Our wards and transport crews squeeze resuscitator bags by hand for hours when no ventilator is free.
We need an automated bag valve ventilator that hangs on an infusion pole and squeezes an ordinary adult bag.

1. Quantity: 100 a year. It is a middle-priced product; cost matters, but not more than reliability.
2. Breaths of 300 to 650 ml, 5 to 30 a minute, with inspiration to expiration from 1:2 to 1:4, set at the machine.
3. It takes our 1,600 ml adult bag: 130 mm across, 245 mm long over both necks, inlet cap 74 mm outside, up to 0.5 kg with valves and hose. Its relief valve opens at 60 cmH2O. The bag must not wander or be rubbed, and its outlet must point down toward the patient.
4. It fits round poles of 19 to 38 mm, from the side and without tools.
5. Leads aside, nothing reaches more than 330 mm from the pole's axis. Mass with battery, without bag: at most 2.5 kg.
6. It runs from our 19 V, 90 W medical adapter (5.5 x 2.5 mm locking plug), and for 3.5 hours on its own battery at 20 full breaths a minute.
7. The drive runs day and night for a year before exchange, in rooms up to 40 °C.
8. If it fails, staff free the bag by hand within seconds and squeeze it themselves. With all power lost, an alarm sounds for at least 2 minutes.
9. Alarms above 40 and below 5 cmH2O. An emergency stop halts the squeezing but leaves the alarm live.
10. A data lead to the ward's monitor, ending in a 6P6C modular plug.
11. The outside is wiped down between patients.
12. The maker is a small medical-device workshop that assembles by hand. There is no money for moulds.

---

**What one breath asks**

I size the drive for a full breath of 650 ml at 30 a minute and 1:2, which leaves 2 s / 3 = 0.67 s for the squeeze; 1:4 would leave only 0.4 s. Against the relief pressure of 60 cmH2O (5.9 kPa) the gas takes 650 ml x 5.9 kPa = 3.8 J. A year without pause at 20 a minute is 8,760 h and 10.5 million breaths, so wear matters as much as force.

**Squeezing without a box round the bag**

Two paddles are the obvious answer. With 80 cm² each they must close by 650 / 80 = 8.1 cm between them, and the arms and cranks stand beside the bag, where a nurse's hands must go when the power fails. A cord drawn tight round the bag's waist leaves the bag in the open and comes off at one hook.

Closing the waist from 127 to 54 mm makes two cones. If each is 60 mm long, they displace about 700 ml. That is enough on paper; a test lung must confirm it. It takes in about 245 mm of cord, so the gas alone asks 3.8 J / 0.245 m = 16 N on average. Folding the silicone and friction come on top, and I allow 60 N.

One winder could take in all the cord, but then the cord slides round the whole waist. At a friction coefficient of 0.1 a full turn costs a factor of e^0.63 = 1.9 in tension; half a turn costs 1.4. One winder would also have to pull at 245 / 0.67 = 370 mm/s. So I use two, one on each side. Each cord crosses over the bag and runs down the other flank, and the two meet at a release hook underneath. They slide in PTFE sleeves on a coated fabric cuff, so no cord rubs the bag.

**Two pods on one arch**

The winders sit in two pods astride the bag, joined by an arch above it. The cord comes down from each spool through a horn, turns round a ball-bearing sheave and leaves through a ceramic eyelet, rising at 33 degrees over the bag.

Printed housings could carry all this, but they are split along the middle, and drum and sheave would then be lined up by plastic that creeps under a repeated load. I put one flat plate in the seam plane instead, 6 mm of 7075-T6. It carries winders and boards, holds the horns against the cord's inward pull, and is bolted to the clamp; the horns' upward push goes into the pods' floors. The drivers limit the cord to 1.1 N m / 13 mm = 85 N. I take this as a level pull at the sheave:

- At the arch's shoulder, 17 mm deep: 85 N x 146 mm / 289 mm³ = 43 MPa.
- Beside the winder's opening, if the outer side, 8.5 mm wide, took everything: 85 N x 79 mm / 72 mm³ = 93 MPa.

In a 4 mm plate that would be 140 MPa, and the M4 screws would have only 4 mm of thread. Smooth 7075-T6 endures about 160 MPa of reversed stress; what cut edges and tapped holes leave of that over 10.5 million breaths is still to be worked out, as are creep and fatigue in the printed horns and floors. The profile is laser cut, and the holes are drilled and tapped in a jig.

At 100 a year without moulds, the housings are printed in ABS with 2.5 mm walls, then filled and painted. Their screws pass through the plate, from wells 6.6 mm wide and up to 55 mm deep, where no cloth reaches. Six printed plugs, painted like the pods and set in silicone sealant, close them flush. Horns, rings and battery case are PETG. Bare printed layers would hold dirt, so these too are filled and painted, over an adhesion primer and with seats and the holes for pins, screws and wires masked; the rings' bores are painted too.

**The winders**

The drum lays the cord at 26 mm pitch diameter. A full breath is 1.5 turns, 123 mm at each end. The pull of 60 N asks 60 x 13 mm = 0.78 N m, and 0.86 with friction at sheave and eyelet. The motor gives 1.3 N m steadily, and its driver stops at 1.1. At 145 rpm (870 degrees a second) the stroke takes 540 / 870 = 0.62 s; I estimate 0.64 s with starting and stopping.

A brushed gearmotor would be cheaper, but brushes last 1,000 to 3,000 h and a year has 8,760. I specify a 32 mm brushless planetary unit rated for 10,000 h of reversing, with two output bearings good for 140 N against the cord's 85 N.

The spool is turned aluminium with a helical groove, and a printed guard keeps slack cord in it. As the spool winds, the cord walks along the drum. It leaves at most 4.3 mm beside the sheave's plane, over 78 mm of height, which is about 3 degrees. An absolute encoder reads a magnet in the spool's end, so a reset needs no homing stroke. There is no brake: motor current holds a pause.

**Holding bag and pole**

The bag lies across the arch with its outlet about 30 degrees down. A split ring closes on the inlet cap by a thumb screw, and hangs from a 4 mm stainless wire clamped to the plate. With the loop open, 0.5 kg at the bag's middle gives about 0.42 N m in the wire, or 67 MPa. Valves and hose at the outlet lengthen that arm, and every squeeze adds the cord's pull; I have yet to calculate both, with fatigue. A second ring, of 60 mm bore, hangs on its own wire and stands empty.

The pole clamp is milled from 7075-T6: a lined 120 degree vee against a swivel pad on a star knob, open at one side. The battery case sits on its back, away from the motors' heat.

**Power, wires and alarm**

At the 60 N pull and 20 breaths a minute the drives draw about 40 W for a third of the time, and the logic 1.5 W: 15 W on average. A four-cell pack of 5 Ah, charged to 4.1 V a cell, gives 63 Wh, so 4.2 h when new. From the adapter, drives and charger peak at 2.9 + 1.4 = 4.3 A, or 82 W of its 90.

The power board is in the far pod and the control board in the near one. Motor, supply and signal wires cross inside the arch beside the plate, and no wire crosses a moving joint. The adapter and monitor leads leave the far pod through snap-in bushings. The stop button and the watchdog each cut the motors' supply and leave the alarm live. A 1.5 F reserve feeds the sounder when everything else is dead.

**Building and mending it**

Each motor gets its bracket and spool on the bench. The winder then goes spool first through the plate, and the guard comes from the other side. Next come the inlet wire, boards, arch covers with their cable ties, and horns. The pod halves over the motors go on first, so that the motor leads can be plugged on open boards; the other halves are plugged before they close. Once the pods are screwed together, the plugs go into the screw wells. Clamp, battery, rings and bag follow. Changing both cords takes one half of each pod off; a wood screw first draws out each well's plug, and a new one is set in afterwards. The old knot comes out through a window in the guard, and the old cord draws the new one in.

**Against the brief**

1. Quantity and cost: nothing needs a mould; not costed.
2. Breaths: missed where the inspiration is shorter than about 0.65 s. At 1:2 and 30 a minute the full stroke isn't shown to fit: 0.64 s of 0.67 rests on a guessed 0.02 s for starting and stopping, which must be calculated from the rotor's inertia and the spare torque. At 1:4 and 30 a minute only 0.4 s is left, and full breaths end at about 18 a minute; the controller must refuse more, and its program isn't in the model yet. Still to be worked out are motors twice as fast at the same torque, for a stroke of 0.62 / 2 + 2 x 0.02 = 0.35 s with starting and stopping. The drives would then peak at 2 x 2.9 = 5.8 A, over the adapter's 4.74, so the battery must share the squeeze, with charging, plugs, wiring and fuses to match, and longer pods if the motors are longer. Volumes and stroke times are to be tested.
3. Bag: the ring fits the 74 mm cap and the outlet points down; met. Wandering and wear are to be tested.
4. Poles: met, narrowly at 38 mm. That pole passes between the vee's lip and the drawn-back pad with about 2 mm to spare; at 19 mm the knob is still 1.5 mm off the clamp.
5. Reach: about 300 mm of 330, met. Mass: the parts add up to nearly 2 kg, against 2.5; to be weighed.
6. Adapter: met by calculation, 82 W of 90. Battery: 4.2 h new against 3.5, but too little once a sixth of its capacity is gone; a date for its exchange must be set from the cells' ageing, or a larger pack fitted.
7. A year's running: 10,000 h against 8,760, for the motor's supplier to confirm in a closed pod at 40 °C. The cord is less certain: it bends round a 12 mm sheave root, eight times its own thickness, and its life is to be tested. At 40 °C I estimate the charger's diode at 130 °C of its 150, to be measured.
8. Release: one hook, no tools; the time is to be tested. The alarm reserve is an estimated 175 s, to be tested.
9. Pressure alarms and stop: provided, to be tested.
10. Monitor lead: missed. The plug is as asked, but it carries 5 V logic and needs an isolating converter at the monitor. Nothing stops staff from plugging it straight in, so that converter must move onto the power board. Please name the monitor, so that levels, pins and insulation can be matched to its port.
11. Wiping: pods, horns, rings and battery case are filled and painted, and plugs close the six screw wells. A few 2.5 mm vents and the sheaves' pockets in the horns stay open, so the ventilator may be wiped and not sprayed. The braided cord and the cuff's hook-and-loop tab hold dirt and are harder to clean, so a smooth coated cord and a wipeable fastener must replace them. Wiping is then to be tested.

The model that follows still has the slower motors, the unisolated monitor lead, the braided cord and the hook-and-loop tab. Please don't release it for patients until all four are put right, the other open points are settled and the tests above are passed.

design.py (build123d, millimetres) builds the pieces and their assembly, and ends with product, the parts list, where each made piece names the folder of its shop programs. Its other words: bodies: what moves as one, the first standing still; joins: how the copies of a body hold; joints: a tree, each at 0 in the pose drawn; after: joints that move first; holds_by: the pair that keeps a setting, or hand, or load; flexible: thin and springy; stops: copies that meet at the end of a range; couples: gears, screws, belts and cables; springs: their two ends; cables: drawn only; order: each copy with the way it comes from, and how far; show: about six seconds of the product at work; stands: false if it is held, hung or bolted down; mounted: what a wall, door or bench holds; comes_out: pulls right out; in_place: wound, tied or threaded where it sits; yearly: how many are made in a year; spec: the ratings, loads, sizes and flows of such a product; drives: what moves each axis; tools: tool points with their payload. Part 1 of 3:

FILE: design.py
"""Pole-mounted ventilator: two winders draw one cord loop tight round an adult resuscitator bag."""

import functools
import math
from collections import namedtuple
from itertools import accumulate

from build123d import *


# The head's own frame: x along the pods, y from the near pod to the far one, z = 0 at the pods' bellies.
HEAD_HEIGHT = 280
HEAD_LEAN = 16  # the near pod stands higher
POLE_D, POLE_WALL, POLE_LENGTH = 25, 1, 440
POLE_AT = (47, 159)

# Skin. A row: outer seam (y, z), inner seam (y, z), half length, crown of the outer face, crown of the inner face.
FLOOR_Z = -36
NECK = (63, 78, 56, 51, 20, 7, 13)
POD_ROWS = (
    (107, FLOOR_Z, 76, FLOOR_Z, 32, 8, 8),
    (117, -32, 64, -33, 52, 12, 12),
    (125, -24, 56, -26, 64, 13, 14),
    (131, -12, 52, -15, 68, 13, 14),
    (132, 1, 52, -2, 66, 13, 14),
    (128, 16, 55, 12, 60, 13, 13),
    (120, 31, 59, 24, 52, 13, 12),
    (109, 46, 63, 35, 42, 12, 11),
    (96, 59, 65, 43, 31, 10, 11),
    (80, 71, 63, 48, 23, 8, 12),
    NECK,
)
BRIDGE_ROWS = ((41, 82, 37, 52, 21, 7, 16), (21, 84, 19, 51, 22, 6, 18), (0, 85, 0, 51, 22, 6, 19))
CROWN_AT = (0, 0.38, 0.68, 0.84, 0.93)  # points on a crowned face, as shares of the half length
CREASE_AT = 0.95
END_AT = ((0.975, 0.07), (0.992, 0.24), (1, 0.5), (0.992, 0.76), (0.975, 0.93))  # points across an end face
POINT_STEPS = (12, 9.5, 5.2, 3, 2.4, 3.6, 5)
WALL = 2.5
PLAY = 0.2  # a side, between printed pieces
PRESS = 0.06  # on the diameter, in plastic
LEAD_IN = 0.5
LIP_FROM, LIP_TO, LIP_LENGTH = 1.4, 3.1, 2  # depths under the skin
# A screw: y outward, z, the way to the wall, and the x from which its well is open to that side
FAR_SCREWS = ((78, 50, 175, 25.5), (111.5, 29.5, 38, 26), (71, -27, 235, 41))
NEAR_SCREWS = ((74, 45, 170, 19.5), (102.5, 30, 50, 43), FAR_SCREWS[2])
SHELL_SCREWS = [(side * y, z) for side, screws in ((-1, NEAR_SCREWS), (1, FAR_SCREWS)) for y, z, *_ in screws]
BOSS_D, BOSS_LENGTH, WELL_D, WELL_BOSS_D, WELL_FLOOR = 8.4, 9, 6.6, 10, 8
PLUG_STEM = 7  # how far a well's plug reaches below the ledge where the well opens to the side
INSERT_D, INSERT_LENGTH = 4, 6
M3_CLEAR, M4_CLEAR, M5_CLEAR = 3.4, 4.5, 5.5
VENT_D = 2.5
FAR_VENTS = (((-54, 66, 9), (-0.4, -0.9, 0.3)), ((-63, 70, -22), (-0.8, -0.4, -0.4)))
NEAR_VENTS = (((-65, -116, -14), (-0.8, -0.6, -0.3)),)
BRIDGE_VENTS = (((-10, -4, 55), (-0.7, 0, -0.7)), ((-10, 4, 55), (-0.7, 0, -0.7)))
COLLAR, TIE_W, TIE_T, TIE_HEAD = 3.4, 2.5, 1, (4, 5, 4.7)
PEG_Y, PEG_Z, PEG_D, POST_D = 28, 68, 4, 8

# Winder. Its frame: z along the shaft from the motor's face, x up, y outward. The drum lies in the spine's plane, over the sheave.
SPINE_T, BRACKET_T = 6, 2
SPOOL_Y, SPOOL_Z = 102, -3.5
WINDER = Plane((SPINE_T / 2 + BRACKET_T, SPOOL_Y, SPOOL_Z), (0, 0, 1), (-1, 0, 0)).location
MOTOR_D, MOTOR_L, GEARBOX_L = 32, 52, 30  # a planetary head, and behind it a flat brushless motor with its driver
SHAFT_D, SHAFT_FLAT, SHAFT_L, FLAT_L, JOURNAL_D = 6, 5.5, 22, 15, 8
PILOT_D, PILOT_H, MOTOR_PCD, MOTOR_THREAD = 16, 2, 26, 4  # the face of a 32 mm planetary head, with four M3
MOTOR_SCREWS = [tuple(place.position)[:2] for place in PolarLocations(MOTOR_PCD / 2, 4, 45)]
MOTOR_LEAD, GROMMET = Plane((0, -MOTOR_D / 2, 4 - MOTOR_L), (1, 0, 0), (0, -1, 0)), (7, 3, 2)
BRACKET_D, BRACKET_SCREWS = 38, ((75, -16), (115, -22.5), (99, 19.5))
EAR_R, LUG_D, LUG_T = 4.5, 7.4, 3
CORD_D, DEAD_TURNS = 1.5, 1.25  # slick polyethylene braid, 2 kN
CORE_D, DRUM_D, NOSE_D, SPOOL_NECK_D = 24.5, 27.2, 18, 20.4  # the nose turns between the heads of the motor's screws
SPOOL_FROM, DRUM_FROM, DRUM_TO, HUB_FROM, SPOOL_L = 2.4, 1.7, 10.2, 13.6, 22.6  # the last four from the spool's nose
GROOVE_PITCH, GROOVE_ROOT, GROOVE_ANGLE, GROOVE_AT = 2.25, 1.2, 30, 7.5  # right-handed; GROOVE_AT is its place on the +x side
PITCH_R = (CORE_D + CORD_D) / 2
CORD_OFF = SPOOL_FROM + GROOVE_AT - GROOVE_PITCH / 4  # where the cord leaves, paid out
KNOT_D, KNOT_DEPTH, KNOT_Z, CORD_HOLE_D, CORD_HOLE_AT = 4.5, 5, 18, 2, 11.4
SET_SCREW_Z, SET_SCREW_L = 17, 8
MAGNET_D, MAGNET_H, MAGNET_SEAT = 8, 2.5, 8.1
ENCODER_D, ENCODER_H, ENCODER_FROM = 20, 6, 27.2
GUARD_D, GUARD_BORE, GUARD_FROM, GUARD_ROOF, GUARD_TO, KNOT_WINDOW = 34, 28, 4, 25.7, 30, 9
EXIT_WAY, EXIT_W = 240, 10  # the cord's way out of the guard
GUARD_SCREWS = ((116, 13), (81, 2))
GUARD_PEG_HOLE, GUARD_PEGS = 3, [(side * (GUARD_D + GUARD_BORE) / 4, 0) for side in (1, -1)]
EYELET_D, EYELET_BORE, EYELET_L, EYELET_RIM, EYELET_RIM_T, EYELET_MOUTH = 6, 2.5, 5, 7.5, 1, 2.2

# Horn and hook. A row: z, centre y, half width across, half width along the pod.
HORN_ROWS = ((FLOOR_Z - PLAY, 92, 18, 15), (-48, 90, 17, 14), (-60, 87, 14, 12), (-72, 83, 10.5, 9.5), (-81, 81, 8, 7.5), (-90, 80, 3.5, 4))
HOOK_D, HOOK_R, HOOK_FROM, TOE_RISE, TOE_L = 11, 11.5, 70, 33, 18.5  # it curls round the sheave
HORN_NECK_Y, HORN_NECK, HORN_NECK_R, HORN_TAB = 91, (28, 26), 9, (35, 16)
HORN_TOP = FLOOR_Z + WALL + PLAY + 2
TONGUE_Y, TONGUE_W, TONGUE_TIP = 90, 20, -54
FORK_Y, FORK_W = 88, 6  # the cord runs down a slot in the tongue
SHEAVE_Y, SHEAVE_Z, SHEAVE_D, SHEAVE_ROOT, SHEAVE_W, SHEAVE_RACE = 80, -82, 16, 12, 4, 5.2
SHEAVE_R = (SHEAVE_ROOT + CORD_D) / 2
SHEAVE_WAY = 135  # degrees from +y: the way into its pocket
CHEEK_TIP, CHEEK_TIP_D = (-9.5, -3), 7  # the cheeks run out on the toe
PIN_D, PIN_L, KNURL_L = 3, 14, 4
SHEAVE = Plane((0, SHEAVE_Y, SHEAVE_Z), (0, 1, 0), (1, 0, 0))
TOE = Plane(Pos(SHEAVE.origin) * Rot(90 - TOE_RISE, 0, 0) * Pos(0, -HOOK_R, TOE_L))

# Spine: half of its outline as y, z and corner radius.
SPINE_HALF = (
    (30, 78, 100), (62, 73.5, 40), (84, 63, 60), (105, 46, 80), (122, 22, 60), (129, -1, 30), (125, -19, 20), (113, -30, 12),
    (104, HORN_TOP + 0.1, 8), (TONGUE_Y + TONGUE_W / 2, HORN_TOP + 0.1, 1.4), (TONGUE_Y + TONGUE_W / 2, TONGUE_TIP, 3),
    (TONGUE_Y - TONGUE_W / 2, TONGUE_TIP, 3), (TONGUE_Y - TONGUE_W / 2, HORN_TOP + 0.1, 1.4), (67, HORN_TOP + 0.1, 8),
    (58, -23, 12), (55, -7, 30), (59.3, 15, 60), (72, 45, 12), (59, 56.5, 12), (30, 58, 100),
)
SPINE_WINDOW = ((76, 12), (88, 14), (96, 28), (88, 50), (74, 26))  # the leads cross here

# Pole clamp: takes poles of 19 to 38 mm from the side, between a lined vee and a swivel pad. Its frame: the pole's axis, half way up the clamp.
CLAMP_DROP, CLAMP_H = 37, 28
TAB_ROOT, CLAMP_HEEL, CLAMP_THROAT, CLAMP_BACK = -30, -22, 21, 32
CLAMP_JAW, CLAMP_END, JAW_HALF, VEE_ANGLE, VEE_HALF = 40, 52, 10, 120, 14
CLAMP_TAIL, TAIL_T = 68, 6  # carries the battery
CLAMP_FOOT = SPINE_T / 2 - POLE_AT[0]
CLAMP_SCREWS, CLAMP_THREAD, CLAMP_DRILLED = (-16, 6), 12, 15
LINER_SIZE, LINER_T, LINER_AT, LINER_SQUEEZE = (26, 11), 2, 9.5, 0.3
VEE_APEX = (LINER_SQUEEZE - LINER_T - POLE_D / 2) / math.sin(math.radians(VEE_ANGLE / 2))
KNOB_D, KNOB_H, KNOB_HUB, KNOB_HUB_H, STUD_D, STUD_L, STUD_PITCH = 32, 21, 14, 10, 8, 45, 1.25  # DIN 6336
STUD_FLATS, STUD_HEAD = 10, 15
BALL_D, BALL_NECK, BALL_END, THRUST_D, THRUST_H, THRUST_FLOOR = 6, 4.5, 7.5, 16, 7.5, 2.5
KNOB_TRAVEL = CLAMP_JAW - POLE_D / 2 - THRUST_H

# Battery case: on the clamp's back, away from the motors' heat. Its frame: the middle of its floor, z toward its cover.
PACK_L, PACK_W, PACK_PLAY = 76, 44, 0.5  # 2 x 2 cells 21700, with sleeve and protection board
PAD_D, PAD_T, PAD_GAP, PAD_PITCH = 20, 4, 2.7, 40
CASE_AT, CASE_FLOOR, CASE_R = (72, -4), 7, 12  # on the clamp
CASE_SIZE = (PACK_L + 2 * (PACK_PLAY + BOSS_D + WALL), PACK_W + 2 * (PACK_PLAY + WALL))
CASE_RIM = CASE_FLOOR + PACK_W + PAD_GAP
CRADLE_SCREWS = (44, 62)  # along the clamp
CRADLE_SEAT, CRADLE_WELL, CRADLE_THREAD, CRADLE_DRILLED = 2.5, 8.2, 8, 10
COVER_SCREWS = [(end * (PACK_L / 2 + PACK_PLAY + BOSS_D / 2), end * 9) for end in (1, -1)]
CASE_RELIEF = Plane((-CASE_SIZE[0] / 2, 5, 15), (0, 0, 1), (-1, 0, 0))

# Boards: one in each pod, over its winder. Their frame: x toward the other pod, y up.
BOARD_T, BOARD_HOLE, BOARD_Y, STANDOFF_L = 1.6, 3.2, 92, 30
BOARD_OUTLINE = ((-31.5, -11), (-27, -19.5), (-20, -26.5), (-13, -30), (12, -30), (30, -1), (30, 3), (27, 13), (21.5, 24), (-21, 24), (-31.5, 4))
BOARD_HOLES = ((-16, 19), (-12, -25.5), (24, 6))
CONTROL, POWER = (Plane((side * (SPINE_T / 2 + STANDOFF_L), -side * BOARD_Y, 0), (0, side, 0), (side, 0, 0)) for side in (1, -1))
PH_PITCH, XH_PITCH, VH_PITCH = 2, 2.5, 3.96
VH, XH, PH, GH = 11, 7, 6, 4.2  # heights of the keyed JST sockets; below, each socket's x, y and height
CONTROL_SOCKETS = {
    "link": (-5, 20, GH), "display": (6.5, 20, GH), "key": (15, 20, GH),
    "near encoder": (-20, 12, GH), "far encoder": (-9, 12, GH), "keypad": (2.5, 12, GH), "stop": (13, 12, GH), "sounder": (21, 13, PH),
    "near motor": (-17.5, -17.5, XH), "far motor": (-2, -17.5, XH), "rail": (2, -25.5, XH),
}
PRESSURE_SENSOR = (9, 18, -9)  # under the control board
POWER_SOCKETS = {
    "battery": (8, 19.5, XH), "rail": (-3, 12, XH), "link": (-18.5, 12, GH), "monitor": (-26.5, -1, GH), "switch": (24, -2, GH), "adapter": (13, -13, VH),
}

# Fittings in the skin; each plane is the face that the fitting seats on.
WINDOW = Plane(Pos(-6, -105.5, 45.5) * Rot(49, -7, 0))
WINDOW_SIZE, WINDOW_T, DISPLAY_SIZE = (25, 30), 2, (20, 19, 3.5)
KEY = Plane((26.6, -97.1, 49.2), z_dir=(0.37, -0.53, 0.76))
KEY_D, KEY_H, KEY_TAPE = 9, 2.5, 0.06
KEYPAD = Plane((56.6, -91, 19), (0, 1, 0), (0.87, 0, 0.49))  # down, select, up: sets rate, volume, I:E and alarm limits
KEYPAD_SIZE, KEYPAD_PITCH, KEYPAD_SLOT = (36, 14, 0.8), 12, (11, 4.5)
SOUNDER = Plane((-42, -59.5, -6), (0, 0, 1), (-0.28, 0.96, 0))  # sealed, and under the bridge
SOUNDER_D, SOUNDER_L, SOUNDER_RIM, SOUNDER_RIM_T, SOUNDER_TAGS = 25, 14, 28, 2, 8
ROCKER = Plane((-10, 53.5, -18), (0, 0.24, -0.97), (0, -0.97, -0.24))
ROCKER_RIM, ROCKER_CUT, ROCKER_DEPTH, ROCKER_TILT = (15, 10.5, 1.5), (13.5, 8.5), 10.5, 11
RELIEFS = (Plane((-52, 101, -31.5), (0, 1, 0), (-0.2, 0, -1)), Plane((-52, 124.5, -9), (1, 0, 0), (0, 1, 0)))
Bush = namedtuple("Bush", "hole flats head head_t tail lead")
TWIN_BUSH = Bush(8, 7.3, 11, 4.8, 7.2, (5, 2.6))
RIBBON_BUSH, ROUND_BUSH = (Bush(10, 9, 13, 5.6, 8.4, lead) for lead in ((7.4, 2.6), (5, 5)))
SNAP_PANEL, RELIEF_GRIP, NUT_PANEL = 1.3, 1.6, 2  # the bushings take panels of 0.8 to 1.6
STOP = Plane((65.5, -81, -10), (0, 1, 0), (1, 0, 0))  # under the keypad
STOP_D, STOP_DEPTH, STOP_RING, STOP_RING_H, STOP_WELL, STOP_TAGS = 16, 12.6, 20, 4, 26, 6
STOP_BEZEL, STOP_BEZEL_H, STOP_STEM, STOP_BUTTON, STOP_H, STOP_TRAVEL = 22, 7, 12, 29, 20.6, 3
INLET = Plane((18, 124.5, 21.5), (1, 0, 0), (0, 0.89, 0.45))  # the battery's socket, GX12
GX_D, GX_FLANGE, GX_FRONT, GX_BACK, GX_PLUG_FROM, GX_PLUG_TO = 12, 15, 7.5, 12, 3, 34
PORT = Plane((-16, -60, 22), z_dir=(-0.1, 0.95, 0.3))
PORT_D, PORT_L, PORT_WELL, BARB_D, BARB_L = 6, 7, 17, 3, 7
LINE_SOCKET_D, LINE_SOCKET_L = 12, 36  # for the adapter's 5.5 x 2.5 plug
LINE_SOCKET = Plane((-80, 56, LINE_SOCKET_D / 2), z_dir=(-0.68, -0.73, 0))  # in the room's frame
MONITOR_PLUG = Plane((-52, 49, 179), (0, 0.7, 0.7), (0, -0.7, 0.7))  # modular 6P6C
MONITOR_PLUG_SIZE = (9.7, 6.6, 12.5)

# Bag, rings and stems.
BAG_DROP, BAG_TILT, BAG_WALL = 123, 30, 2.2
BAG = Pos(0, 0, -BAG_DROP) * Rot(0, 90 - BAG_TILT, 0)
BAG_PROFILE = ((17, -118), (29, -104), (47, -80), (60, -47), (65, -5), (62, 32), (52, 64), (34, 90))  # radius, place along the bag
OUTLET_D, OUTLET_BORE, OUTLET_END = 38, 26, -135
INLET_D, INLET_FROM, INLET_SHOULDER, INLET_END = 74, 91, 97.4, 110
OUTLET_RING = Pos(-79, 0, -54) * Rot(0, 37, 0)  # stands empty
OUTLET_RING_SIZE = (70, 60, 16)  # outside, bore, width
INLET_RING_SIZE = (84, INLET_D + 2 * PLAY, 10)
INLET_RING = BAG * Pos(0, 0, INLET_SHOULDER + INLET_RING_SIZE[2] / 2)
RING_SLIT, RING_LUG, RING_SCREW_AT, RING_SCREW_L = 5, 7.5, 47.5, 20  # a thumb screw draws the ring tight on the bag's inlet cap
HOOP_R, HOOP_FROM, HOOP_ARC, HOOP_LEAD = 41, 240, 120, 9  # the stem runs on in a groove round the ring
STEM_D, RING_SEAT, SOCKET_D = 4, 10, 8
POD_SEAT, POD_SOCKET_D = 16, 12
BLADE = (0.4 * STEM_D, 1.96 * STEM_D, 6)  # the flattened end that keys a stem in the pod
OUTLET_STEM = ((-20, -60, -10), (-20, -32, -10), (-69, -32, -26), (-92, -30, -45))
OUTLET_BENDS, INLET_BEND = (8, 60), 8
HAIRPIN_R, HAIRPIN_L, STEM_SCREW_PITCH, STEM_PLATE = 4.25, 13, 9, (18, 13, 2)  # the inlet stem's end, clamped to the spine
STEM_X = (SPINE_T + STEM_D) / 2
INLET_STEM = ((STEM_X, -71, -10), (STEM_X, -32, -10), (74, -38, -10))
STEM_SCREWS = [(INLET_STEM[0][1] + along, INLET_STEM[0][2] + HAIRPIN_R) for along in (0, STEM_SCREW_PITCH)]

# Loop: square to the bag, in the plane of both toes, on a cuff of PTFE-coated fabric. Its angles run from the bag's underside toward the far pod.
LOOP = BAG * Pos(0, 0, Plane(BAG).to_local_coords(TOE.origin).Z)
CUFF_D, CUFF_W, CUFF_T, CUFF_ARC = 127, 22, 0.5, 359
SEAM_AT, FLAP_ARC, FLAP_T = -12, 18, 0.7  # a hook-and-loop tab closes it beside the release hook
SLEEVE_D, SLEEVE_BORE, SLEEVE_L, SLEEVE_ANGLES = 3, 2, 12, (42, 91, 140)
LOOP_R = CUFF_D / 2 + CUFF_T + SLEEVE_D / 2
LOOP_PASS = 8  # how far beside each toe the loop passes
RELEASE_AT = 17
RELEASE_D, RELEASE_R, RELEASE_BEND, RELEASE_SHANK, RELEASE_TAIL = 3, 3, 190, 14, 8

BOTTOM = (Align.CENTER, Align.CENTER, Align.MIN)
TOP = (Align.CENTER, Align.CENTER, Align.MAX)


def ring_points(row):
    """Points round one row, from the middle of its +x end."""
    outer, inner = Vector(0, *row[:2]), Vector(0, *row[2:4])
    a, b = (crown / (outer - inner).length for crown in row[5:])
    side = [(u, a * (u / CREASE_AT) ** 2) for u in CROWN_AT]
    side += [(u, a + (1 - a - b) * v) for u, v in END_AT]
    side += [(u, 1 - b * (u / CREASE_AT) ** 2) for u in CROWN_AT[::-1]]
    ring, first = side + [(-u, v) for u, v in side[-2:0:-1]], len(POINT_STEPS)
    return [outer + (inner - outer) * v + Vector(row[4] * u, 0, 0) for u, v in ring[first:] + ring[:first]]


def ring_wire(points):
    steps = (POINT_STEPS[::-1] + POINT_STEPS) * 2
    return Wire([Edge.make_spline(points, periodic=True, parameters=[0, *accumulate(steps)])])


def row_plane(row):
    """The plane of a row; its normal points along the loft."""
    outer, inner = Vector(0, *row[:2]), Vector(0, *row[2:4])
    return Plane((outer + inner) / 2, (1, 0, 0), Vector(1, 0, 0).cross(outer - inner))


def refined(rows):
    """The rows with one more between each two, on a smooth curve."""
    ends = [[3 * p - 3 * q + r for p, q, r in zip(*three)] for three in (rows[:3], rows[:-4:-1])]
    wide, out = [ends[0], *rows, ends[1]], [rows[0]]
    for four in zip(wide, wide[1:], wide[2:], wide[3:]):
        out += [[(9 * (q + r) - p - s) / 16 for p, q, r, s in zip(*four)], four[2]]
    return out


def lofted(rows, depth, start, end):
    """The solid that lies depth under the skin through rows; start and end move its end faces along the loft."""
    fine = refined(refined(rows))
    grid, rings = [ring_points(row) for row in fine[:2] + fine[2:-2:2] + fine[-2:]], []
    for i, ring in enumerate(grid):
        below, above = grid[max(i - 1, 0)], grid[min(i + 1, len(grid) - 1)]
        inward = [(ring[(j + 1) % len(ring)] - ring[j - 1]).cross(above[j] - below[j]) for j in range(len(ring))]
        rings.append([point + way.normalized() * depth for point, way in zip(ring, inward)])
    for i, shift in ((0, start), (-1, end)):
        rings[i] = [point.project_to_plane(row_plane(rows[i]).offset(shift)) for point in rings[i]]
    return Solid.make_loft([ring_wire(ring) for ring in rings])


@functools.cache
def pod_body(depth=0, past_neck=0):
    return lofted(POD_ROWS, depth, depth, past_neck)


@functools.cache
def seam_face(depth, past_neck):
    """The section of pod_body at the seam."""
    return pod_body(depth, past_neck).split(Plane.YZ).faces().sort_by(Axis.X)[0]


def neck_face(grow):
    """The neck's section, larger by grow all round."""
    ring, normal = ring_points(NECK), row_plane(NECK).z_dir
    outward = [normal.cross(ring[(j + 1) % len(ring)] - ring[j - 1]).normalized() for j in range(len(ring))]
    return Face(ring_wire([point + way * grow for point, way in zip(ring, outward)]))


def on_winder(y, z):
    return z - SPOOL_Z, y - SPOOL_Y


def mirrored(plane):
    """A plane of the near pod, on the far pod."""
    return Plane(*[(way.X, -way.Y, way.Z) for way in (plane.origin, plane.x_dir, plane.z_dir)])


def pod_end(points):
    """The plane at the pod's end of a stem, looking along the wire; x points to the side of its first bend."""
    leg = Vector(points[2]) - Vector(points[1])
    return Plane(points[0], (leg.X, 0, leg.Z), (0, 1, 0))


def ring_end(points):
    return Plane(points[-1], z_dir=Vector(points[-2]) - Vector(points[-1]))


def rounded_outline(corners):
    """A face from corners (x, y, radius)."""
    with BuildSketch() as outline:
        with BuildLine():
            FilletPolyline(*[corner[:2] for corner in corners], radius=[corner[2] for corner in corners], close=True)
        make_face()
    return outline.sketch


def rod(plane, d, start, end):
    """A cylinder along a plane's normal."""
    return Solid.make_cylinder(d / 2, end - start, plane.offset(start))


def vents(places):
    return [rod(Plane(at, z_dir=way), VENT_D, -2 * WALL, WALL) for at, way in places]


TAB = Plane.YZ.rotated((HEAD_LEAN, 0, 0))  # the spine's plane, level with the floor


def shell_bosses(screws, d, start, end):
    with BuildPart() as bosses:
        with BuildSketch(Plane.YZ.offset(start)):
            with Locations(*[Location((y, z), way) * Pos(d, 0) for y, z, way, _ in screws]):
                SlotCenterToCenter(2 * d, d)
        extrude(amount=end - start)
        add(pod_body(WALL * 0.7, -1), mode=Mode.INTERSECT)
    return bosses.part


@functools.cache
def pod_skin():
    with BuildPart() as skin:
        add(pod_body())
        add(pod_body(WALL, 1), mode=Mode.SUBTRACT)
        split(bisect_by=Plane.XY.offset(NECK[1] - PLAY), keep=Keep.BOTTOM)  # breaks the sharp crest of the neck's rim
    return skin.part


@functools.cache
def pod_half(side):
    """The -x half of the far pod with its lip (-1), or the +x half with the rebate for it (1)."""
    with BuildPart() as half:
        add(pod_skin())
        split(bisect_by=Plane.YZ, keep=Keep.BOTTOM if side < 0 else Keep.TOP)
        if side < 0:
            extrude(seam_face(LIP_FROM, -1).cut(seam_face(LIP_TO, 1)).faces(), LIP_LENGTH, both=True)
        else:
            extrude(seam_face(LIP_FROM - PLAY, 1), LIP_LENGTH + PLAY, both=True, mode=Mode.SUBTRACT)
        add(horn_opening(), mode=Mode.SUBTRACT)
    return half.part


def front_half(screws):
    """The -x half, with the bosses for the inserts."""
    with BuildPart() as half:
        add(pod_half(-1))
        add(shell_bosses(screws, BOSS_D, -SPINE_T / 2 - BOSS_LENGTH, -SPINE_T / 2))
        with BuildSketch(Plane.YZ.offset(-SPINE_T / 2)):
            with Locations(*[screw[:2] for screw in screws]):
                Circle(INSERT_D / 2)
        extrude(amount=-INSERT_LENGTH - 1.5, mode=Mode.SUBTRACT)
    return half.part


def rear_half(screws):
    """The +x half, with the screw wells."""
    reach = max(row[4] for row in POD_ROWS)
    axes = [Plane((0, y, z), z_dir=(1, 0, 0)) for y, z, *_ in screws]
    with BuildPart() as half:
        add(pod_half(1))
        add(shell_bosses(screws, WELL_BOSS_D, SPINE_T / 2, reach))
        add([rod(axis, M3_CLEAR, 0, WELL_FLOOR + 1) for axis in axes], mode=Mode.SUBTRACT)
        add([rod(axis, WELL_D, WELL_FLOOR, reach) for axis in axes], mode=Mode.SUBTRACT)
        with Locations(*[Plane.YZ.offset(x).location * Location((y, z), way) for y, z, way, x in screws]):
            Box(WELL_D, WELL_D + PLAY, reach, align=(Align.MIN, Align.CENTER, Align.MIN), mode=Mode.SUBTRACT)
    return half.part


def horn_opening():
    with BuildPart() as opening:
        with BuildSketch(Plane((0, HORN_NECK_Y, FLOOR_Z - 1))):
            RectangleRounded(HORN_NECK[0] + 2 * PLAY, HORN_NECK[1] + 2 * PLAY, HORN_NECK_R + PLAY)
        extrude(amount=HORN_TOP - FLOOR_Z + 1)
    return opening.part


def with_seat(shell, plane, d, panel, depth=2 * WALL):
    """The shell with a flat round seat, d across and panel thick, for a fitting."""
    with BuildPart() as seated:
        add(shell)
        add(rod(plane, d + 3.2, -depth, 0))
        add([rod(plane, d, 0, 2 * WALL), rod(plane, d, -depth - WALL, -panel)], mode=Mode.SUBTRACT)
    return seated.part


def bushing_hole(plane, bush):
    with BuildPart() as hole:
        with BuildSketch(plane):
            Circle(bush.hole / 2)
            Rectangle(bush.hole, bush.flats, mode=Mode.INTERSECT)
        extrude(amount=-SNAP_PANEL)
    return hole.part


def tab_opening():
    with BuildPart() as opening:
        with BuildSketch(TAB):
            with Locations((POLE_AT[1] + TAB_ROOT, -CLAMP_DROP)):
                Rectangle(CLAMP_H, CLAMP_H + 4 * PLAY)
        extrude(amount=SPINE_T / 2 + 2 * PLAY, both=True)
    return opening.part


def make_far_front_shell():
    shell = front_half(FAR_SCREWS)
    for plane, bush in zip(RELIEFS, (TWIN_BUSH, RIBBON_BUSH)):
        shell = with_seat(shell, plane, bush.head + 0.6, SNAP_PANEL, bush.tail - 1.5).cut(bushing_hole(plane, bush))
    with BuildPart() as half:
        add(shell)
        with Locations(ROCKER):
            Box(ROCKER_RIM[0] + 2, ROCKER_RIM[1] + 2, SNAP_PANEL, align=TOP)
            Box(ROCKER_RIM[0] + 2, ROCKER_RIM[1] + 2, WALL, align=BOTTOM, mode=Mode.SUBTRACT)
            Box(ROCKER_CUT[0] + PLAY, ROCKER_CUT[1], 2 * WALL, mode=Mode.SUBTRACT)
        with Locations(ROCKER.offset(-SNAP_PANEL)):
            Box(ROCKER_RIM[0] + PLAY, ROCKER_CUT[1], WALL + 1, align=TOP, mode=Mode.SUBTRACT)
        add([tab_opening(), *vents(FAR_VENTS)], mode=Mode.SUBTRACT)
    return half.part


def make_far_rear_shell():
    with BuildPart() as half:
        add(with_seat(rear_half(FAR_SCREWS), INLET, GX_FLANGE + 1, NUT_PANEL))
        add([tab_opening(), rod(INLET, GX_D + 2 * PLAY, -NUT_PANEL, 0)], mode=Mode.SUBTRACT)
    return half.part


def near_half(far_half, side):
    """A half of the near pod, with its share of the window's frame."""
    with BuildPart() as frame:
        with Locations(WINDOW):
            Box(WINDOW_SIZE[0] + 4, WINDOW_SIZE[1] + 4, 2 * WINDOW_T)
        split(bisect_by=Plane((0, 0, 0), z_dir=(side, 0, 0)).offset(LIP_LENGTH + 4 * PLAY))
        add(pod_body(WALL / 4, 1).mirror(Plane.XZ), mode=Mode.INTERSECT)
    with BuildPart() as half:
        add(far_half.mirror(Plane.XZ))
        add(frame.part)
        with Locations(WINDOW):
            Box(WINDOW_SIZE[0] + 2 * PLAY, WINDOW_SIZE[1] + 2 * PLAY, 2 * WALL, align=BOTTOM, mode=Mode.SUBTRACT)
            Box(DISPLAY_SIZE[0] + 3 * PLAY, DISPLAY_SIZE[1] + 3 * PLAY, 3 * WALL, mode=Mode.SUBTRACT)
    return half.part


def make_near_front_shell():
    socket = pod_end(OUTLET_STEM)
    shell = with_seat(front_half(NEAR_SCREWS), mirrored(PORT), PORT_WELL, NUT_PANEL)
    shell = with_seat(shell, mirrored(SOUNDER), SOUNDER_RIM + 0.6, NUT_PANEL)
    with BuildPart() as half:
        add(near_half(shell, -1))
        add(rod(socket, POD_SOCKET_D, -WALL, POD_SEAT))
        with Locations(socket):
            Box(BLADE[0] + 2 * PLAY, BLADE[1] + 2 * PLAY, POD_SEAT, align=BOTTOM, mode=Mode.SUBTRACT)
        with BuildSketch(socket.offset(BLADE[2])):
            Ellipse(STEM_D / 2 + PLAY, BLADE[1] / 2 + 2 * PLAY)
        extrude(amount=POD_SEAT - BLADE[2], mode=Mode.SUBTRACT)
        add([rod(PORT, PORT_D + 2 * PLAY, -NUT_PANEL, 0), rod(SOUNDER, SOUNDER_D + 2 * PLAY, -NUT_PANEL, 0)], mode=Mode.SUBTRACT)
        add(vents(NEAR_VENTS), mode=Mode.SUBTRACT)
    return half.part


def make_near_rear_shell():
    length, width, _ = KEYPAD_SIZE
    with BuildPart() as notch:  # the thin rim over the lip stops at the window
        with Locations(WINDOW):
            Box(WINDOW_SIZE[0], WINDOW_SIZE[1] + 2 * PLAY, 2 * WALL)
        split(bisect_by=Plane.YZ.offset(LIP_LENGTH + 2 * PLAY), keep=Keep.BOTTOM)
    with BuildPart() as half:
        add(near_half(with_seat(rear_half(NEAR_SCREWS), mirrored(STOP), STOP_WELL, NUT_PANEL), 1))
        add(notch.part, mode=Mode.SUBTRACT)
        with BuildSketch(Plane((0, INLET_STEM[0][1], INLET_STEM[0][2]), (1, 0, 0), (0, 1, 0))):  # the stem leaves at the seam
            SlotCenterToCenter(2 * STEM_X, STEM_D + 4 * PLAY)
        extrude(amount=2 * HAIRPIN_L, mode=Mode.SUBTRACT)
        with BuildSketch(KEYPAD):
            RectangleRounded(length + 4, width + 4, 4)
        extrude(amount=-WALL)
        with BuildSketch(KEYPAD):
            RectangleRounded(length + 1, width + 1, 2.5)
        extrude(amount=WALL, mode=Mode.SUBTRACT)
        with BuildSketch(KEYPAD):
            RectangleRounded(*KEYPAD_SLOT, 1)
        extrude(amount=-2 * WALL, mode=Mode.SUBTRACT)
        add(rod(KEY, KEY_D + 3, -WALL - LEAD_IN, 0))
        add([rod(KEY, KEY_D + 1, 0, WALL), rod(KEY, M3_CLEAR, -3 * WALL, 1), rod(STOP, STOP_D + 2 * PLAY, -NUT_PANEL, 0)], mode=Mode.SUBTRACT)
    return half.part


def well_plug(y, z, way, x):
    """Stands on the ledge in a screw's well, and fills it flush with the skin."""
    reach = max(row[4] for row in POD_ROWS)
    with BuildPart() as plug:
        add(rod(Plane((0, y, z), z_dir=(1, 0, 0)), WELL_D - 2 * PLAY, x - PLUG_STEM, reach))
        with Locations(Plane.YZ.offset(x).location * Location((y, z), way)):
            Box(WELL_D - PLAY, WELL_D - PLAY, reach, align=(Align.MIN, Align.CENTER, Align.MIN))
        add(pod_body(), mode=Mode.INTERSECT)
    return plug.part


def make_near_upper_plug():
    return well_plug(*NEAR_SCREWS[0]).mirror(Plane.XZ)


def make_near_outer_plug():
    return well_plug(*NEAR_SCREWS[1]).mirror(Plane.XZ)


def make_near_lower_plug():
    return well_plug(*NEAR_SCREWS[2]).mirror(Plane.XZ)


def make_far_upper_plug():
    return well_plug(*FAR_SCREWS[0])


def make_far_outer_plug():
    return well_plug(*FAR_SCREWS[1])


def make_far_lower_plug():
    return well_plug(*FAR_SCREWS[2])


def make_bridge_cover():
    """The -x half of the arch; the same piece, turned round, is the other half."""
    along = row_plane(NECK).z_dir
    end = [size + shift for size, shift in zip(NECK, (along.Y * COLLAR, along.Z * COLLAR) * 2 + (0, 0, 0))]
    rows = [end, *BRIDGE_ROWS]
    rows += [(-row[0], row[1], -row[2], *row[3:]) for row in rows[-2::-1]]
    collar = Solid.extrude(neck_face(-0.1).cut(neck_face(0.4 - WALL)).face().translate(along * PLAY), along * COLLAR)
    with BuildPart() as posts:
        with BuildSketch(Plane.YZ.offset(-SPINE_T / 2)):
            with Locations((PEG_Y, PEG_Z), (-PEG_Y, PEG_Z)):
                Circle(POST_D / 2)
        extrude(amount=-BRIDGE_ROWS[-1][4])
        add(lofted(rows, WALL / 2, -1, 1), mode=Mode.INTERSECT)
    with BuildPart() as cover:
        add(lofted(rows, 0, 0, 0))
        add(lofted(rows, WALL, -1, 1), mode=Mode.SUBTRACT)
        add([collar, collar.mirror(Plane.XZ)])
        split(bisect_by=Plane.YZ, keep=Keep.BOTTOM)
        add(posts.part)
        add(rod(Plane((0, PEG_Y, PEG_Z), z_dir=(1, 0, 0)), PEG_D - 2 * PLAY, -SPINE_T / 2, SPINE_T + 2))
        chamfer(cover.edges().sort_by(Axis.X)[-1], LEAD_IN)
        add([rod(Plane((0, -PEG_Y, PEG_Z), z_dir=(-1, 0, 0)), PEG_D, 0, SPINE_T + 3), *vents(BRIDGE_VENTS)], mode=Mode.SUBTRACT)
    return cover.part


def make_horn():
    with BuildPart() as tabs:
        with BuildSketch(Plane((0, HORN_NECK_Y, HORN_TOP))):
            RectangleRounded(*HORN_TAB, 3)
        extrude(amount=FLOOR_Z + WALL + PLAY - HORN_TOP)
        chamfer(tabs.edges().group_by(Axis.Z)[0], LEAD_IN)
    with BuildPart() as horn:
        for z, y, across, along in HORN_ROWS:
            with BuildSketch(Plane((0, y, z), (0, 1, 0), (0, 0, 1))):
                Ellipse(max(across, along + 0.1), along)
        loft()
        with BuildLine(Plane.YZ) as hook:
            curl = CenterArc((SHEAVE_Y, SHEAVE_Z), HOOK_R, -90 - TOE_RISE, HOOK_FROM + 90 + TOE_RISE)
            Line((TOE.origin.Y, TOE.origin.Z), curl @ 0)
        with BuildSketch(TOE):
            Circle(HOOK_D / 2)
        sweep(path=hook.wire())
        fillet(horn.faces().filter_by(GeomType.PLANE).sort_by(Axis.Y)[0].edges(), 1.2)
        # The neck and its tabs are caught between the pod's halves
        with BuildSketch(Plane((0, HORN_NECK_Y, HORN_TOP))):
            RectangleRounded(*HORN_NECK, HORN_NECK_R)
        extrude(amount=HORN_ROWS[0][0] - HORN_TOP)
        add(tabs.part)
        # Slot for the spine's tongue, and the cord's way through its fork
        with Locations((0, TONGUE_Y, HORN_TOP)):
            Box(SPINE_T + 2 * PLAY, TONGUE_W + 2 * PLAY, HORN_TOP - TONGUE_TIP + LEAD_IN, align=TOP, mode=Mode.SUBTRACT)
        chamfer(horn.faces().sort_by(Axis.Z)[-1].inner_wires()[0].edges(), 0.8)
        with BuildSketch(Plane((0, FORK_Y, HORN_TOP))):
            RectangleRounded(10, FORK_W - 1, 1.5)
        with BuildSketch(Plane((0, SHEAVE_Y + SHEAVE_R, SHEAVE_Z + 2))):
            RectangleRounded(4, 3, 1.2)
        loft(mode=Mode.SUBTRACT)
        # The sheave's pocket opens toward the bag, between two cheeks; it lies too close to the rim for the cord to pass
        add([rod(SHEAVE, SHEAVE_D + 0.6, -SHEAVE_W, SHEAVE_W), rod(Plane(SHEAVE.location * Pos(*CHEEK_TIP)), CHEEK_TIP_D, -SHEAVE_W, SHEAVE_W)])
        with BuildSketch(SHEAVE):
            with Locations(Rot(0, 0, SHEAVE_WAY) * Pos(SHEAVE_D, 0)):
                SlotCenterToCenter(2 * SHEAVE_D, SHEAVE_D + 1)
        extrude(amount=SHEAVE_W / 2 + 0.6, both=True, mode=Mode.SUBTRACT)
        add([rod(SHEAVE, SHEAVE_RACE - PLAY, start, start + 1) for start in (SHEAVE_W / 2 + 0.1, -SHEAVE_W / 2 - 1.1)])
        add(rod(SHEAVE, PIN_D, -PIN_L, PIN_L), mode=Mode.SUBTRACT)
        seat = TOE.offset(-EYELET_L).origin
        way = SHEAVE.origin - (0, 0, SHEAVE_R) - seat
        add([rod(TOE, EYELET_D + PLAY, -EYELET_L, 0), rod(Plane(seat, z_dir=way), EYELET_BORE + 1.4, -1, way.length)], mode=Mode.SUBTRACT)
    return horn.part


def spine_holes():
    """Each hole of the spine: y, z, size, and whether it is tapped."""
    both = [(*at, 4, True) for at in BRACKET_SCREWS] + [(*at, 3, True) for at in GUARD_SCREWS] + [(PEG_Y, PEG_Z, PEG_D, False)]
    both += [(BOARD_Y - x, z, 3, True) for x, z in BOARD_HOLES]
    holes = [(side * y, *rest) for side in (1, -1) for y, *rest in both]
    holes += [(*at, 4, True) for at in STEM_SCREWS] + [(*at, M3_CLEAR, False) for at in SHELL_SCREWS]
    return holes + [(p.Y, p.Z, M5_CLEAR, False) for p in (TAB.from_local_coords((POLE_AT[1] + y, -CLAMP_DROP)) for y in CLAMP_SCREWS)]


def spine_blank():
    with BuildSketch() as openings:  # round the guard and the cord
        with Locations((SPOOL_Y, SPOOL_Z)):
            Circle(GUARD_D / 2 + 2 * PLAY)
        with Locations((FORK_Y, SPOOL_Z)):
            Rectangle(FORK_W, SPOOL_Z - TONGUE_TIP + 1, align=TOP[1:])
        add(rounded_outline([(*corner, 5) for corner in SPINE_WINDOW]))
    with BuildSketch() as blank:
        add(rounded_outline([*((-y, z, r) for y, z, r in SPINE_HALF), *SPINE_HALF[::-1]]))
        with Locations(Rot(0, 0, HEAD_LEAN) * Pos(POLE_AT[1] + VEE_HALF, -CLAMP_DROP)):
            RectangleRounded(VEE_HALF - TAB_ROOT + 14, CLAMP_H, 4, align=(Align.MAX, Align.CENTER))
        add([openings.sketch, openings.sketch.mirror(Plane.YZ)], mode=Mode.SUBTRACT)
        with Locations(Location((WINDOW.origin.Y, WINDOW.origin.Z), WINDOW.location.orientation.X)):
            RectangleRounded(DISPLAY_SIZE[1] + 2, 2 * DISPLAY_SIZE[2] + 3, 1, mode=Mode.SUBTRACT)
    return blank.sketch


def make_spine():
    """Lies flat: its x and y are the head's y and z."""
    with BuildPart() as spine:
        extrude(spine_blank(), SPINE_T, (0, 0, 1))
        for y, z, d, _ in spine_holes():
            with Locations((y, z, SPINE_T)):
                Hole(d / 2)
    return spine.part


def bracket_holes():
    holes = [(*on_winder(*at), M4_CLEAR) for at in BRACKET_SCREWS] + [(*at, M3_CLEAR) for at in MOTOR_SCREWS]
    return holes + [(*at, GUARD_PEG_HOLE) for at in GUARD_PEGS] + [(0, 0, PILOT_D + PLAY)]


def bracket_blank():
    ears = [on_winder(*at) for at in BRACKET_SCREWS]
    with BuildSketch() as blank:
        Circle(BRACKET_D / 2)
        for ear in ears:
            SlotCenterPoint(Vector(ear) / 2, ear, 2 * EAR_R)
    return blank.sketch


def make_drive_bracket():
    with BuildPart() as bracket:
        extrude(bracket_blank(), BRACKET_T, (0, 0, 1))
        for x, y, d in bracket_holes():
            with Locations((x, y, BRACKET_T)):
                Hole(d / 2)
    return bracket.part


def make_spool():
    """The groove lays each turn of the cord. The cord's end crosses the neck behind the drum, to a knot in the hub's rim."""
    depth = (DRUM_D - CORE_D) / 2 + LEAD_IN
    root, mouth = GROOVE_ROOT / 2, GROOVE_ROOT / 2 + depth * math.tan(math.radians(GROOVE_ANGLE / 2))
    with BuildPart() as turn:
        with BuildLine() as helix:
            Helix(GROOVE_PITCH, GROOVE_PITCH, CORE_D / 2)
        with BuildSketch(Plane.XZ):
            with Locations((CORE_D / 2, 0)):
                Polygon((0, root), (0, -root), (depth, -mouth), (depth, mouth), align=None)
        sweep(path=helix.wire(), is_frenet=True)
    with BuildPart() as spool:
        with BuildSketch(Plane.XZ):
            Polygon(
                (SHAFT_D / 2 + LEAD_IN, 0), (NOSE_D / 2, 0), (NOSE_D / 2, DRUM_FROM), (DRUM_D / 2, DRUM_FROM), (DRUM_D / 2, DRUM_TO),
                (SPOOL_NECK_D / 2, DRUM_TO), (SPOOL_NECK_D / 2, HUB_FROM), (DRUM_D / 2, HUB_FROM), (DRUM_D / 2, SPOOL_L),
                (MAGNET_SEAT / 2 + 0.3, SPOOL_L), (MAGNET_SEAT / 2, SPOOL_L - 0.3), (MAGNET_SEAT / 2, SPOOL_L - MAGNET_H), (SHAFT_D / 2, SPOOL_L - MAGNET_H),
                (SHAFT_D / 2, LEAD_IN), align=None,
            )
        revolve(axis=Axis.Z)
        for lead in range(-4, 2):
            add(turn.part.translate((0, 0, GROOVE_AT + lead * GROOVE_PITCH)), mode=Mode.SUBTRACT)
        add(rod(Plane((0, 0, SET_SCREW_Z), z_dir=(0, -1, 0)), 4, 0, DRUM_D), mode=Mode.SUBTRACT)  # M4
        add(rod(Plane((0, DRUM_D / 2, KNOT_Z), z_dir=(0, 1, 0)), KNOT_D, -KNOT_DEPTH, 1), mode=Mode.SUBTRACT)
        with Locations((0, CORD_HOLE_AT, HUB_FROM)):
            Cylinder(CORD_HOLE_D / 2, SPOOL_L, align=BOTTOM, mode=Mode.SUBTRACT)
    return spool.part


def make_spool_guard():
    """Stands too close to the drum for slack cord to leave its groove, and carries the encoder. Two pegs centre it on the bracket."""
    lugs = [on_winder(*at) for at in GUARD_SCREWS]
    with BuildPart() as guard:
        add(rod(Plane.XY, GUARD_D, GUARD_FROM, GUARD_TO))
        with BuildSketch(Plane.XY.offset(BRACKET_T + SPINE_T)):
            for lug in lugs:
                SlotCenterPoint(Vector(lug) * 0.8, lug, LUG_D)
        extrude(amount=LUG_T)
        add([rod(Plane.XY, GUARD_BORE, 0, GUARD_ROOF), rod(Plane.XY, ENCODER_D + PLAY, ENCODER_FROM, GUARD_TO)], mode=Mode.SUBTRACT)
        Hole(ENCODER_D / 2 - 1)
        with Locations(*[(*at, PLAY) for at in GUARD_PEGS]):
            Cylinder((GUARD_PEG_HOLE - PLAY) / 2, GUARD_FROM, align=BOTTOM)
        ends = guard.edges().group_by(Axis.Z)
        chamfer(ends[0] + ends[-1], LEAD_IN)
        with Locations(*lugs):
            Hole(M3_CLEAR / 2)
        with PolarLocations(GUARD_D / 2, 1, EXIT_WAY):
            Box(GUARD_D / 2, EXIT_W, CORD_OFF + CORD_D, align=BOTTOM, mode=Mode.SUBTRACT)
        add(rod(Plane((0, 0, SPOOL_FROM + KNOT_Z), z_dir=(0, 1, 0)), KNOT_WINDOW, 0, GUARD_D), mode=Mode.SUBTRACT)
    return guard.part


def case_outline(depth=0):
    with BuildSketch() as outline:
        RectangleRounded(CASE_SIZE[0] - 2 * depth, CASE_SIZE[1] - 2 * depth, CASE_R - depth)
    return outline.sketch


def make_battery_cradle():
    with BuildSketch(Plane.XY.offset(CASE_FLOOR)) as bay:
        add(case_outline(WALL))
        with Locations(*[(x + math.copysign(BOSS_D / 2, x), y) for x, y in COVER_SCREWS]):  # the bosses stop the pack's ends
            SlotCenterToCenter(BOSS_D, BOSS_D, mode=Mode.SUBTRACT)
    with BuildPart() as cradle:
        extrude(case_outline(), CASE_RIM)
        chamfer(cradle.edges().group_by(Axis.Z)[0], CASE_FLOOR - 2)
        extrude(bay.sketch, CASE_RIM, mode=Mode.SUBTRACT)
        with Locations(*[(*at, CASE_RIM) for at in COVER_SCREWS]):
            Hole(INSERT_D / 2, INSERT_LENGTH + 1.5)
        with Locations(*[(x - CASE_AT[0], -CASE_AT[1], CRADLE_SEAT) for x in CRADLE_SCREWS]):
            Hole(M4_CLEAR / 2)
            Cylinder(CRADLE_WELL / 2, CASE_FLOOR, align=BOTTOM, mode=Mode.SUBTRACT)
        add([bushing_hole(CASE_RELIEF, ROUND_BUSH), rod(CASE_RELIEF, ROUND_BUSH.head, -WALL, -SNAP_PANEL)], mode=Mode.SUBTRACT)
    return cradle.part


def make_battery_cover():
    with BuildPart() as cover:
        extrude(case_outline(), WALL)
        chamfer(cover.edges().group_by(Axis.Z)[-1], WALL / 2)
        with BuildSketch():  # two lips locate it
            Rectangle(PACK_L - CASE_R, CASE_SIZE[1] - 2 * (WALL + PLAY))
            Rectangle(PACK_L, CASE_SIZE[1] - 4 * WALL, mode=Mode.SUBTRACT)
        extrude(amount=-LIP_LENGTH)
        chamfer(cover.edges().group_by(Axis.Z)[0], LEAD_IN)
        with Locations(*COVER_SCREWS):
            Hole(M3_CLEAR / 2)
    return cover.part


def clamp_outline():
    lip = VEE_APEX + VEE_HALF / math.tan(math.radians(VEE_ANGLE / 2))
    shoulder, tail = CLAMP_FOOT / 2, CLAMP_BACK - TAIL_T
    return rounded_outline([
        (CLAMP_FOOT, CLAMP_HEEL, 2), (shoulder, CLAMP_HEEL, 6), (lip, -VEE_HALF, 1), (VEE_APEX, 0, 6), (lip, VEE_HALF, 2), (lip, CLAMP_THROAT, 6),
        (CLAMP_JAW, CLAMP_THROAT, 6), (CLAMP_JAW, -JAW_HALF, 4), (CLAMP_END, -JAW_HALF, 4), (CLAMP_END, tail, 6),
        (CLAMP_TAIL, tail, 2), (CLAMP_TAIL, CLAMP_BACK, 1), (shoulder + 4, CLAMP_BACK, 12), (CLAMP_FOOT, VEE_HALF, 2),
    ])


def make_pole_clamp():
    with BuildPart() as clamp:
        extrude(clamp_outline(), CLAMP_H / 2, both=True)
        add(rod(Plane.YZ, STUD_D, CLAMP_JAW, CLAMP_END), mode=Mode.SUBTRACT)
        for y in CLAMP_SCREWS:  # M5, and its core hole
            axis = Plane((CLAMP_FOOT, y, 0), z_dir=(1, 0, 0))
            add([rod(axis, 5, 0, CLAMP_THREAD), rod(axis, 4.2, 0, CLAMP_DRILLED)], mode=Mode.SUBTRACT)
        for x in CRADLE_SCREWS:  # M4, and its core hole
            axis = Plane((x, CLAMP_BACK, 0), z_dir=(0, -1, 0))
            add([rod(axis, 4, 0, CRADLE_THREAD), rod(axis, 3.3, 0, CRADLE_DRILLED)], mode=Mode.SUBTRACT)
    return clamp.part


def make_vee_liner():
    with BuildPart() as liner:
        with BuildSketch():
            RectangleRounded(*LINER_SIZE, 1)
        extrude(amount=LINER_T)
    return liner.part


def band(outside, bore, width):
    with BuildPart() as ring:
        with BuildSketch(Plane.XZ):
            with Locations(((outside + bore) / 4, 0)):
                RectangleRounded((outside - bore) / 2, width, 1)
        revolve(axis=Axis.Z)
    return ring.part

def make_outlet_ring():
    _, bore, width = OUTLET_RING_SIZE
    socket = Plane(OUTLET_RING.inverse() * ring_end(OUTLET_STEM).location)
    with BuildPart() as ring:
        add(band(*OUTLET_RING_SIZE))
        add(rod(socket, SOCKET_D, -1.5, RING_SEAT).cut(rod(Plane.XY, bore + 1, -width, width)))
        add(rod(socket, STEM_D + PLAY, 0, 2 * RING_SEAT), mode=Mode.SUBTRACT)
    return ring.part


def make_inlet_ring():
    outside, bore, width = INLET_RING_SIZE
    screw, reach = Plane((0, RING_SCREW_AT, 0), z_dir=(1, 0, 0)), RING_SLIT / 2 + RING_LUG
    with BuildPart() as ring:
        add(band(*INLET_RING_SIZE))
        with BuildSketch():
            with Locations((0, RING_SCREW_AT + BOSS_D / 2)):
                RectangleRounded(2 * reach, outside / 4, 2, align=TOP[1:])
            Circle((outside + bore) / 4, mode=Mode.SUBTRACT)
        extrude(amount=width / 2, both=True)
        with Locations(screw.origin):
            Box(RING_SLIT, outside / 2, width, mode=Mode.SUBTRACT)
        add([rod(screw, M3_CLEAR, -reach, reach), rod(screw, INSERT_D, reach - INSERT_LENGTH, reach)], mode=Mode.SUBTRACT)
        with BuildSketch(Plane.XZ.rotated((0, 0, HOOP_FROM))):
            with Locations((HOOP_R + STEM_D, 0)):
                SlotCenterToCenter(2 * STEM_D, STEM_D + PLAY)
        revolve(axis=Axis.Z, revolution_arc=HOOP_ARC + 10, mode=Mode.SUBTRACT)
        with Locations(Rot(0, 0, HOOP_FROM) * Pos(HOOP_R - (STEM_D + PLAY) / 2, 0, -(STEM_D + PLAY) / 2)):  # open where the stem comes in
            Box(width, outside / 2, width, align=(Align.MIN, Align.MAX, Align.MIN), mode=Mode.SUBTRACT)
    return ring.part


def outlet_stem_path(start=OUTLET_STEM[0]):
    with BuildLine() as path:
        FilletPolyline(start, *OUTLET_STEM[1:], radius=OUTLET_BENDS)
    return path.wire()


def make_outlet_stem():
    tip = pod_end(OUTLET_STEM)
    round_from = tip.offset(BLADE[2] + 1.2 * STEM_D)
    with BuildPart() as wire:
        with BuildSketch(round_from):
            Circle(STEM_D / 2)
        sweep(path=outlet_stem_path(round_from.origin))
        with BuildSketch(tip, tip.offset(BLADE[2])):
            RectangleRounded(*BLADE[:2], 0.1)
        with BuildSketch(round_from):
            RectangleRounded(STEM_D - 0.1, STEM_D - 0.1, STEM_D / 2 - 0.1)
        loft(ruled=True)
    return wire.part


def inlet_stem_path():
    """From the hairpin on the spine to the end of the hoop round the ring."""
    root = Vector(INLET_STEM[0])
    back = root + (0, 0, 2 * HAIRPIN_R)
    hoop = [INLET_RING * Rot(0, 0, HOOP_FROM + share * HOOP_ARC) * Pos(HOOP_R, 0) for share in (0, 0.5, 1)]
    with BuildLine() as path:
        Line(back + (0, HAIRPIN_L, 0), back)
        ThreePointArc(back, root + (0, -HAIRPIN_R, HAIRPIN_R), root)
        FilletPolyline(*INLET_STEM, (hoop[0] * Pos(0, -HOOP_LEAD)).position, hoop[0].position, radius=INLET_BEND)
        ThreePointArc(*[place.position for place in hoop])
    return path.wire()


def round_wire(path, d):
    with BuildPart() as wire:
        with BuildSketch(Plane(path @ 0, z_dir=path % 0)):
            Circle(d / 2)
        sweep(path=path)
    return wire.part


def make_inlet_stem():
    return round_wire(inlet_stem_path(), STEM_D)


def make_stem_plate():
    with BuildPart() as plate:
        with BuildSketch():
            RectangleRounded(*STEM_PLATE[:2], 2)
            with GridLocations(STEM_SCREW_PITCH, 0, 2, 1):
                Circle(M4_CLEAR / 2, mode=Mode.SUBTRACT)
        extrude(amount=STEM_PLATE[2])
    return plate.part


def curved_strip(bore, width, thickness, arc):
    with BuildPart() as strip:
        with BuildSketch(Plane.XZ):
            with Locations(((bore + thickness) / 2, 0)):
                Rectangle(thickness, width)
        revolve(axis=Axis.Z, revolution_arc=arc)
    return strip.part


def make_cuff():
    """The cord slides on this band, in sleeves that are stitched to it, and gathers it like a drawstring; nothing slides on the bag."""
    return curved_strip(CUFF_D, CUFF_W, CUFF_T, CUFF_ARC)


def release_path():
    with BuildLine() as path:
        shank = Line((-RELEASE_SHANK / 2, 0), (RELEASE_SHANK / 2, 0))
        for end, way in ((0, -1), (1, 1)):
            eye = JernArc(shank @ end, (way, 0), RELEASE_R, -RELEASE_BEND)
            Line(eye @ 1, eye @ 1 + eye % 1 * RELEASE_TAIL)
    return path.wire()


def make_release_hook():
    return round_wire(release_path(), RELEASE_D)


def make_window():
    with BuildPart() as window:
        with BuildSketch():
            RectangleRounded(*WINDOW_SIZE, 1)
        extrude(amount=WINDOW_T)
    return window.part


def make_battery_pad():
    with BuildPart() as pad:
        Cylinder(PAD_D / 2, PAD_T, align=BOTTOM)
    return pad.part


def bare_board():
    with BuildPart() as board:
        with BuildSketch():
            Polygon(*BOARD_OUTLINE, align=None)
            with Locations(*BOARD_HOLES):
                Circle(BOARD_HOLE / 2, mode=Mode.SUBTRACT)
        extrude(amount=BOARD_T)
    return board.part


def make_control_board():
    return bare_board()


def make_power_board():
    return bare_board()


# Bought pieces


def make_gear_motor():
    with BuildPart() as motor:
        Cylinder(MOTOR_D / 2, MOTOR_L, align=TOP)
        fillet(motor.edges().group_by(Axis.Z)[0], 2)
        with Locations((0, 0, -GEARBOX_L)):
            Torus(MOTOR_D / 2, 0.3, mode=Mode.SUBTRACT)  # the seam between head and motor
        with Locations(*MOTOR_SCREWS):
            Hole(1.5, MOTOR_THREAD)
        Cylinder(PILOT_D / 2, PILOT_H, align=BOTTOM)
        Cylinder(JOURNAL_D / 2 + 0.03, 2 * JOURNAL_D, mode=Mode.SUBTRACT)
        with Locations(MOTOR_LEAD):
            Box(*GROMMET)
    return motor.part


def make_motor_shaft():
    with BuildPart() as shaft:
        add([rod(Plane.XY, JOURNAL_D, 0.1 - JOURNAL_D, SPOOL_FROM), rod(Plane.XY, SHAFT_D, 0, SHAFT_L)])  # the spool stops on the journal's shoulder
        chamfer(shaft.edges().group_by(Axis.Z)[-1], LEAD_IN)
        with Locations((0, SHAFT_D / 2 - SHAFT_FLAT, SHAFT_L - FLAT_L)):
            Box(SHAFT_D, SHAFT_D, FLAT_L, align=(Align.CENTER, Align.MAX, Align.MIN), mode=Mode.SUBTRACT)
    return shaft.part


def make_tube(outside, bore, length, align=BOTTOM):
    with BuildPart() as tube:
        Cylinder(outside / 2, length, align=align)
        Hole(bore / 2)
    return tube.part


def make_pin(d, length):
    with BuildPart() as pin:
        Cylinder(d / 2, length, align=BOTTOM)
        chamfer(pin.edges().filter_by(GeomType.CIRCLE), 0.2)
    return pin.part


def make_sheave_pin():
    with BuildPart() as pin:
        add(make_pin(PIN_D, PIN_L))
        add(rod(Plane.XY, PIN_D + PRESS, LEAD_IN, KNURL_L))
    return pin.part


def make_screw(d, length, head_d, head_h, key, edge):
    """A socket screw; edge rounds its head. With no head it is a set screw."""
    with BuildPart() as screw:
        Cylinder(d / 2, length, align=TOP)
        chamfer(screw.edges().sort_by(Axis.Z)[0], 0.12 * d)
        if head_h:
            Cylinder(head_d / 2, head_h, align=BOTTOM)
            fillet(screw.edges().sort_by(Axis.Z)[-1], edge)
        with BuildSketch(Plane.XY.offset(head_h)):
            RegularPolygon(key / 2, 6, major_radius=False)
        extrude(amount=-0.4 * d, mode=Mode.SUBTRACT)
    return screw.part


def make_nut(flats, bore, height):
    with BuildPart() as nut:
        with BuildSketch():
            RegularPolygon(flats / 2, 6, major_radius=False)
            Circle(bore / 2, mode=Mode.SUBTRACT)
        extrude(amount=height)
    return nut.part


def make_standoff():
    with BuildPart() as standoff:
        with BuildSketch():
            RegularPolygon(2.75, 6, major_radius=False)
        extrude(amount=STANDOFF_L)
        Cylinder(1.5, 6, align=TOP)
        with Locations((0, 0, STANDOFF_L)):
            Hole(1.5, 7)
    return standoff.part


def make_sheave():
    with BuildPart() as sheave:
        Cylinder(SHEAVE_D / 2, SHEAVE_W)
        Hole(SHEAVE_RACE / 2 + 0.05)
        with BuildSketch(Plane.XZ):
            with Locations((SHEAVE_D / 2, 0)):
                SlotOverall(SHEAVE_D - SHEAVE_ROOT, SHEAVE_W / 2)
        revolve(axis=Axis.Z, mode=Mode.SUBTRACT)
    return sheave.part


def make_eyelet():
    with BuildPart() as eyelet:
        Cylinder(EYELET_D / 2, EYELET_L - PLAY, align=TOP)
        Cylinder(EYELET_RIM / 2, EYELET_RIM_T, align=BOTTOM)
        Hole(EYELET_BORE / 2)
        for end, radius in ((0, 1.2), (-1, EYELET_MOUTH)):
            fillet(eyelet.edges().group_by(Axis.Z)[end].sort_by(SortBy.RADIUS)[0], radius)
    return eyelet.part


def make_thumb_screw():
    with BuildPart() as screw:
        add([rod(Plane.XY, 3, -RING_SCREW_L, 0), rod(Plane.XY, 6, 0, 5), rod(Plane.XY, 12, 5, 7.5)])
        chamfer([screw.edges().sort_by(Axis.Z)[end] for end in (0, -1)], 0.4)
    return screw.part


def make_battery():
    with BuildPart() as pack:
        with BuildSketch(Plane.YZ):
            RectangleRounded(PACK_W, PACK_W, PACK_W / 4)
        extrude(amount=PACK_L / 2, both=True)
        chamfer(pack.faces().filter_by(Axis.X).edges(), 0.8)
    return pack.part
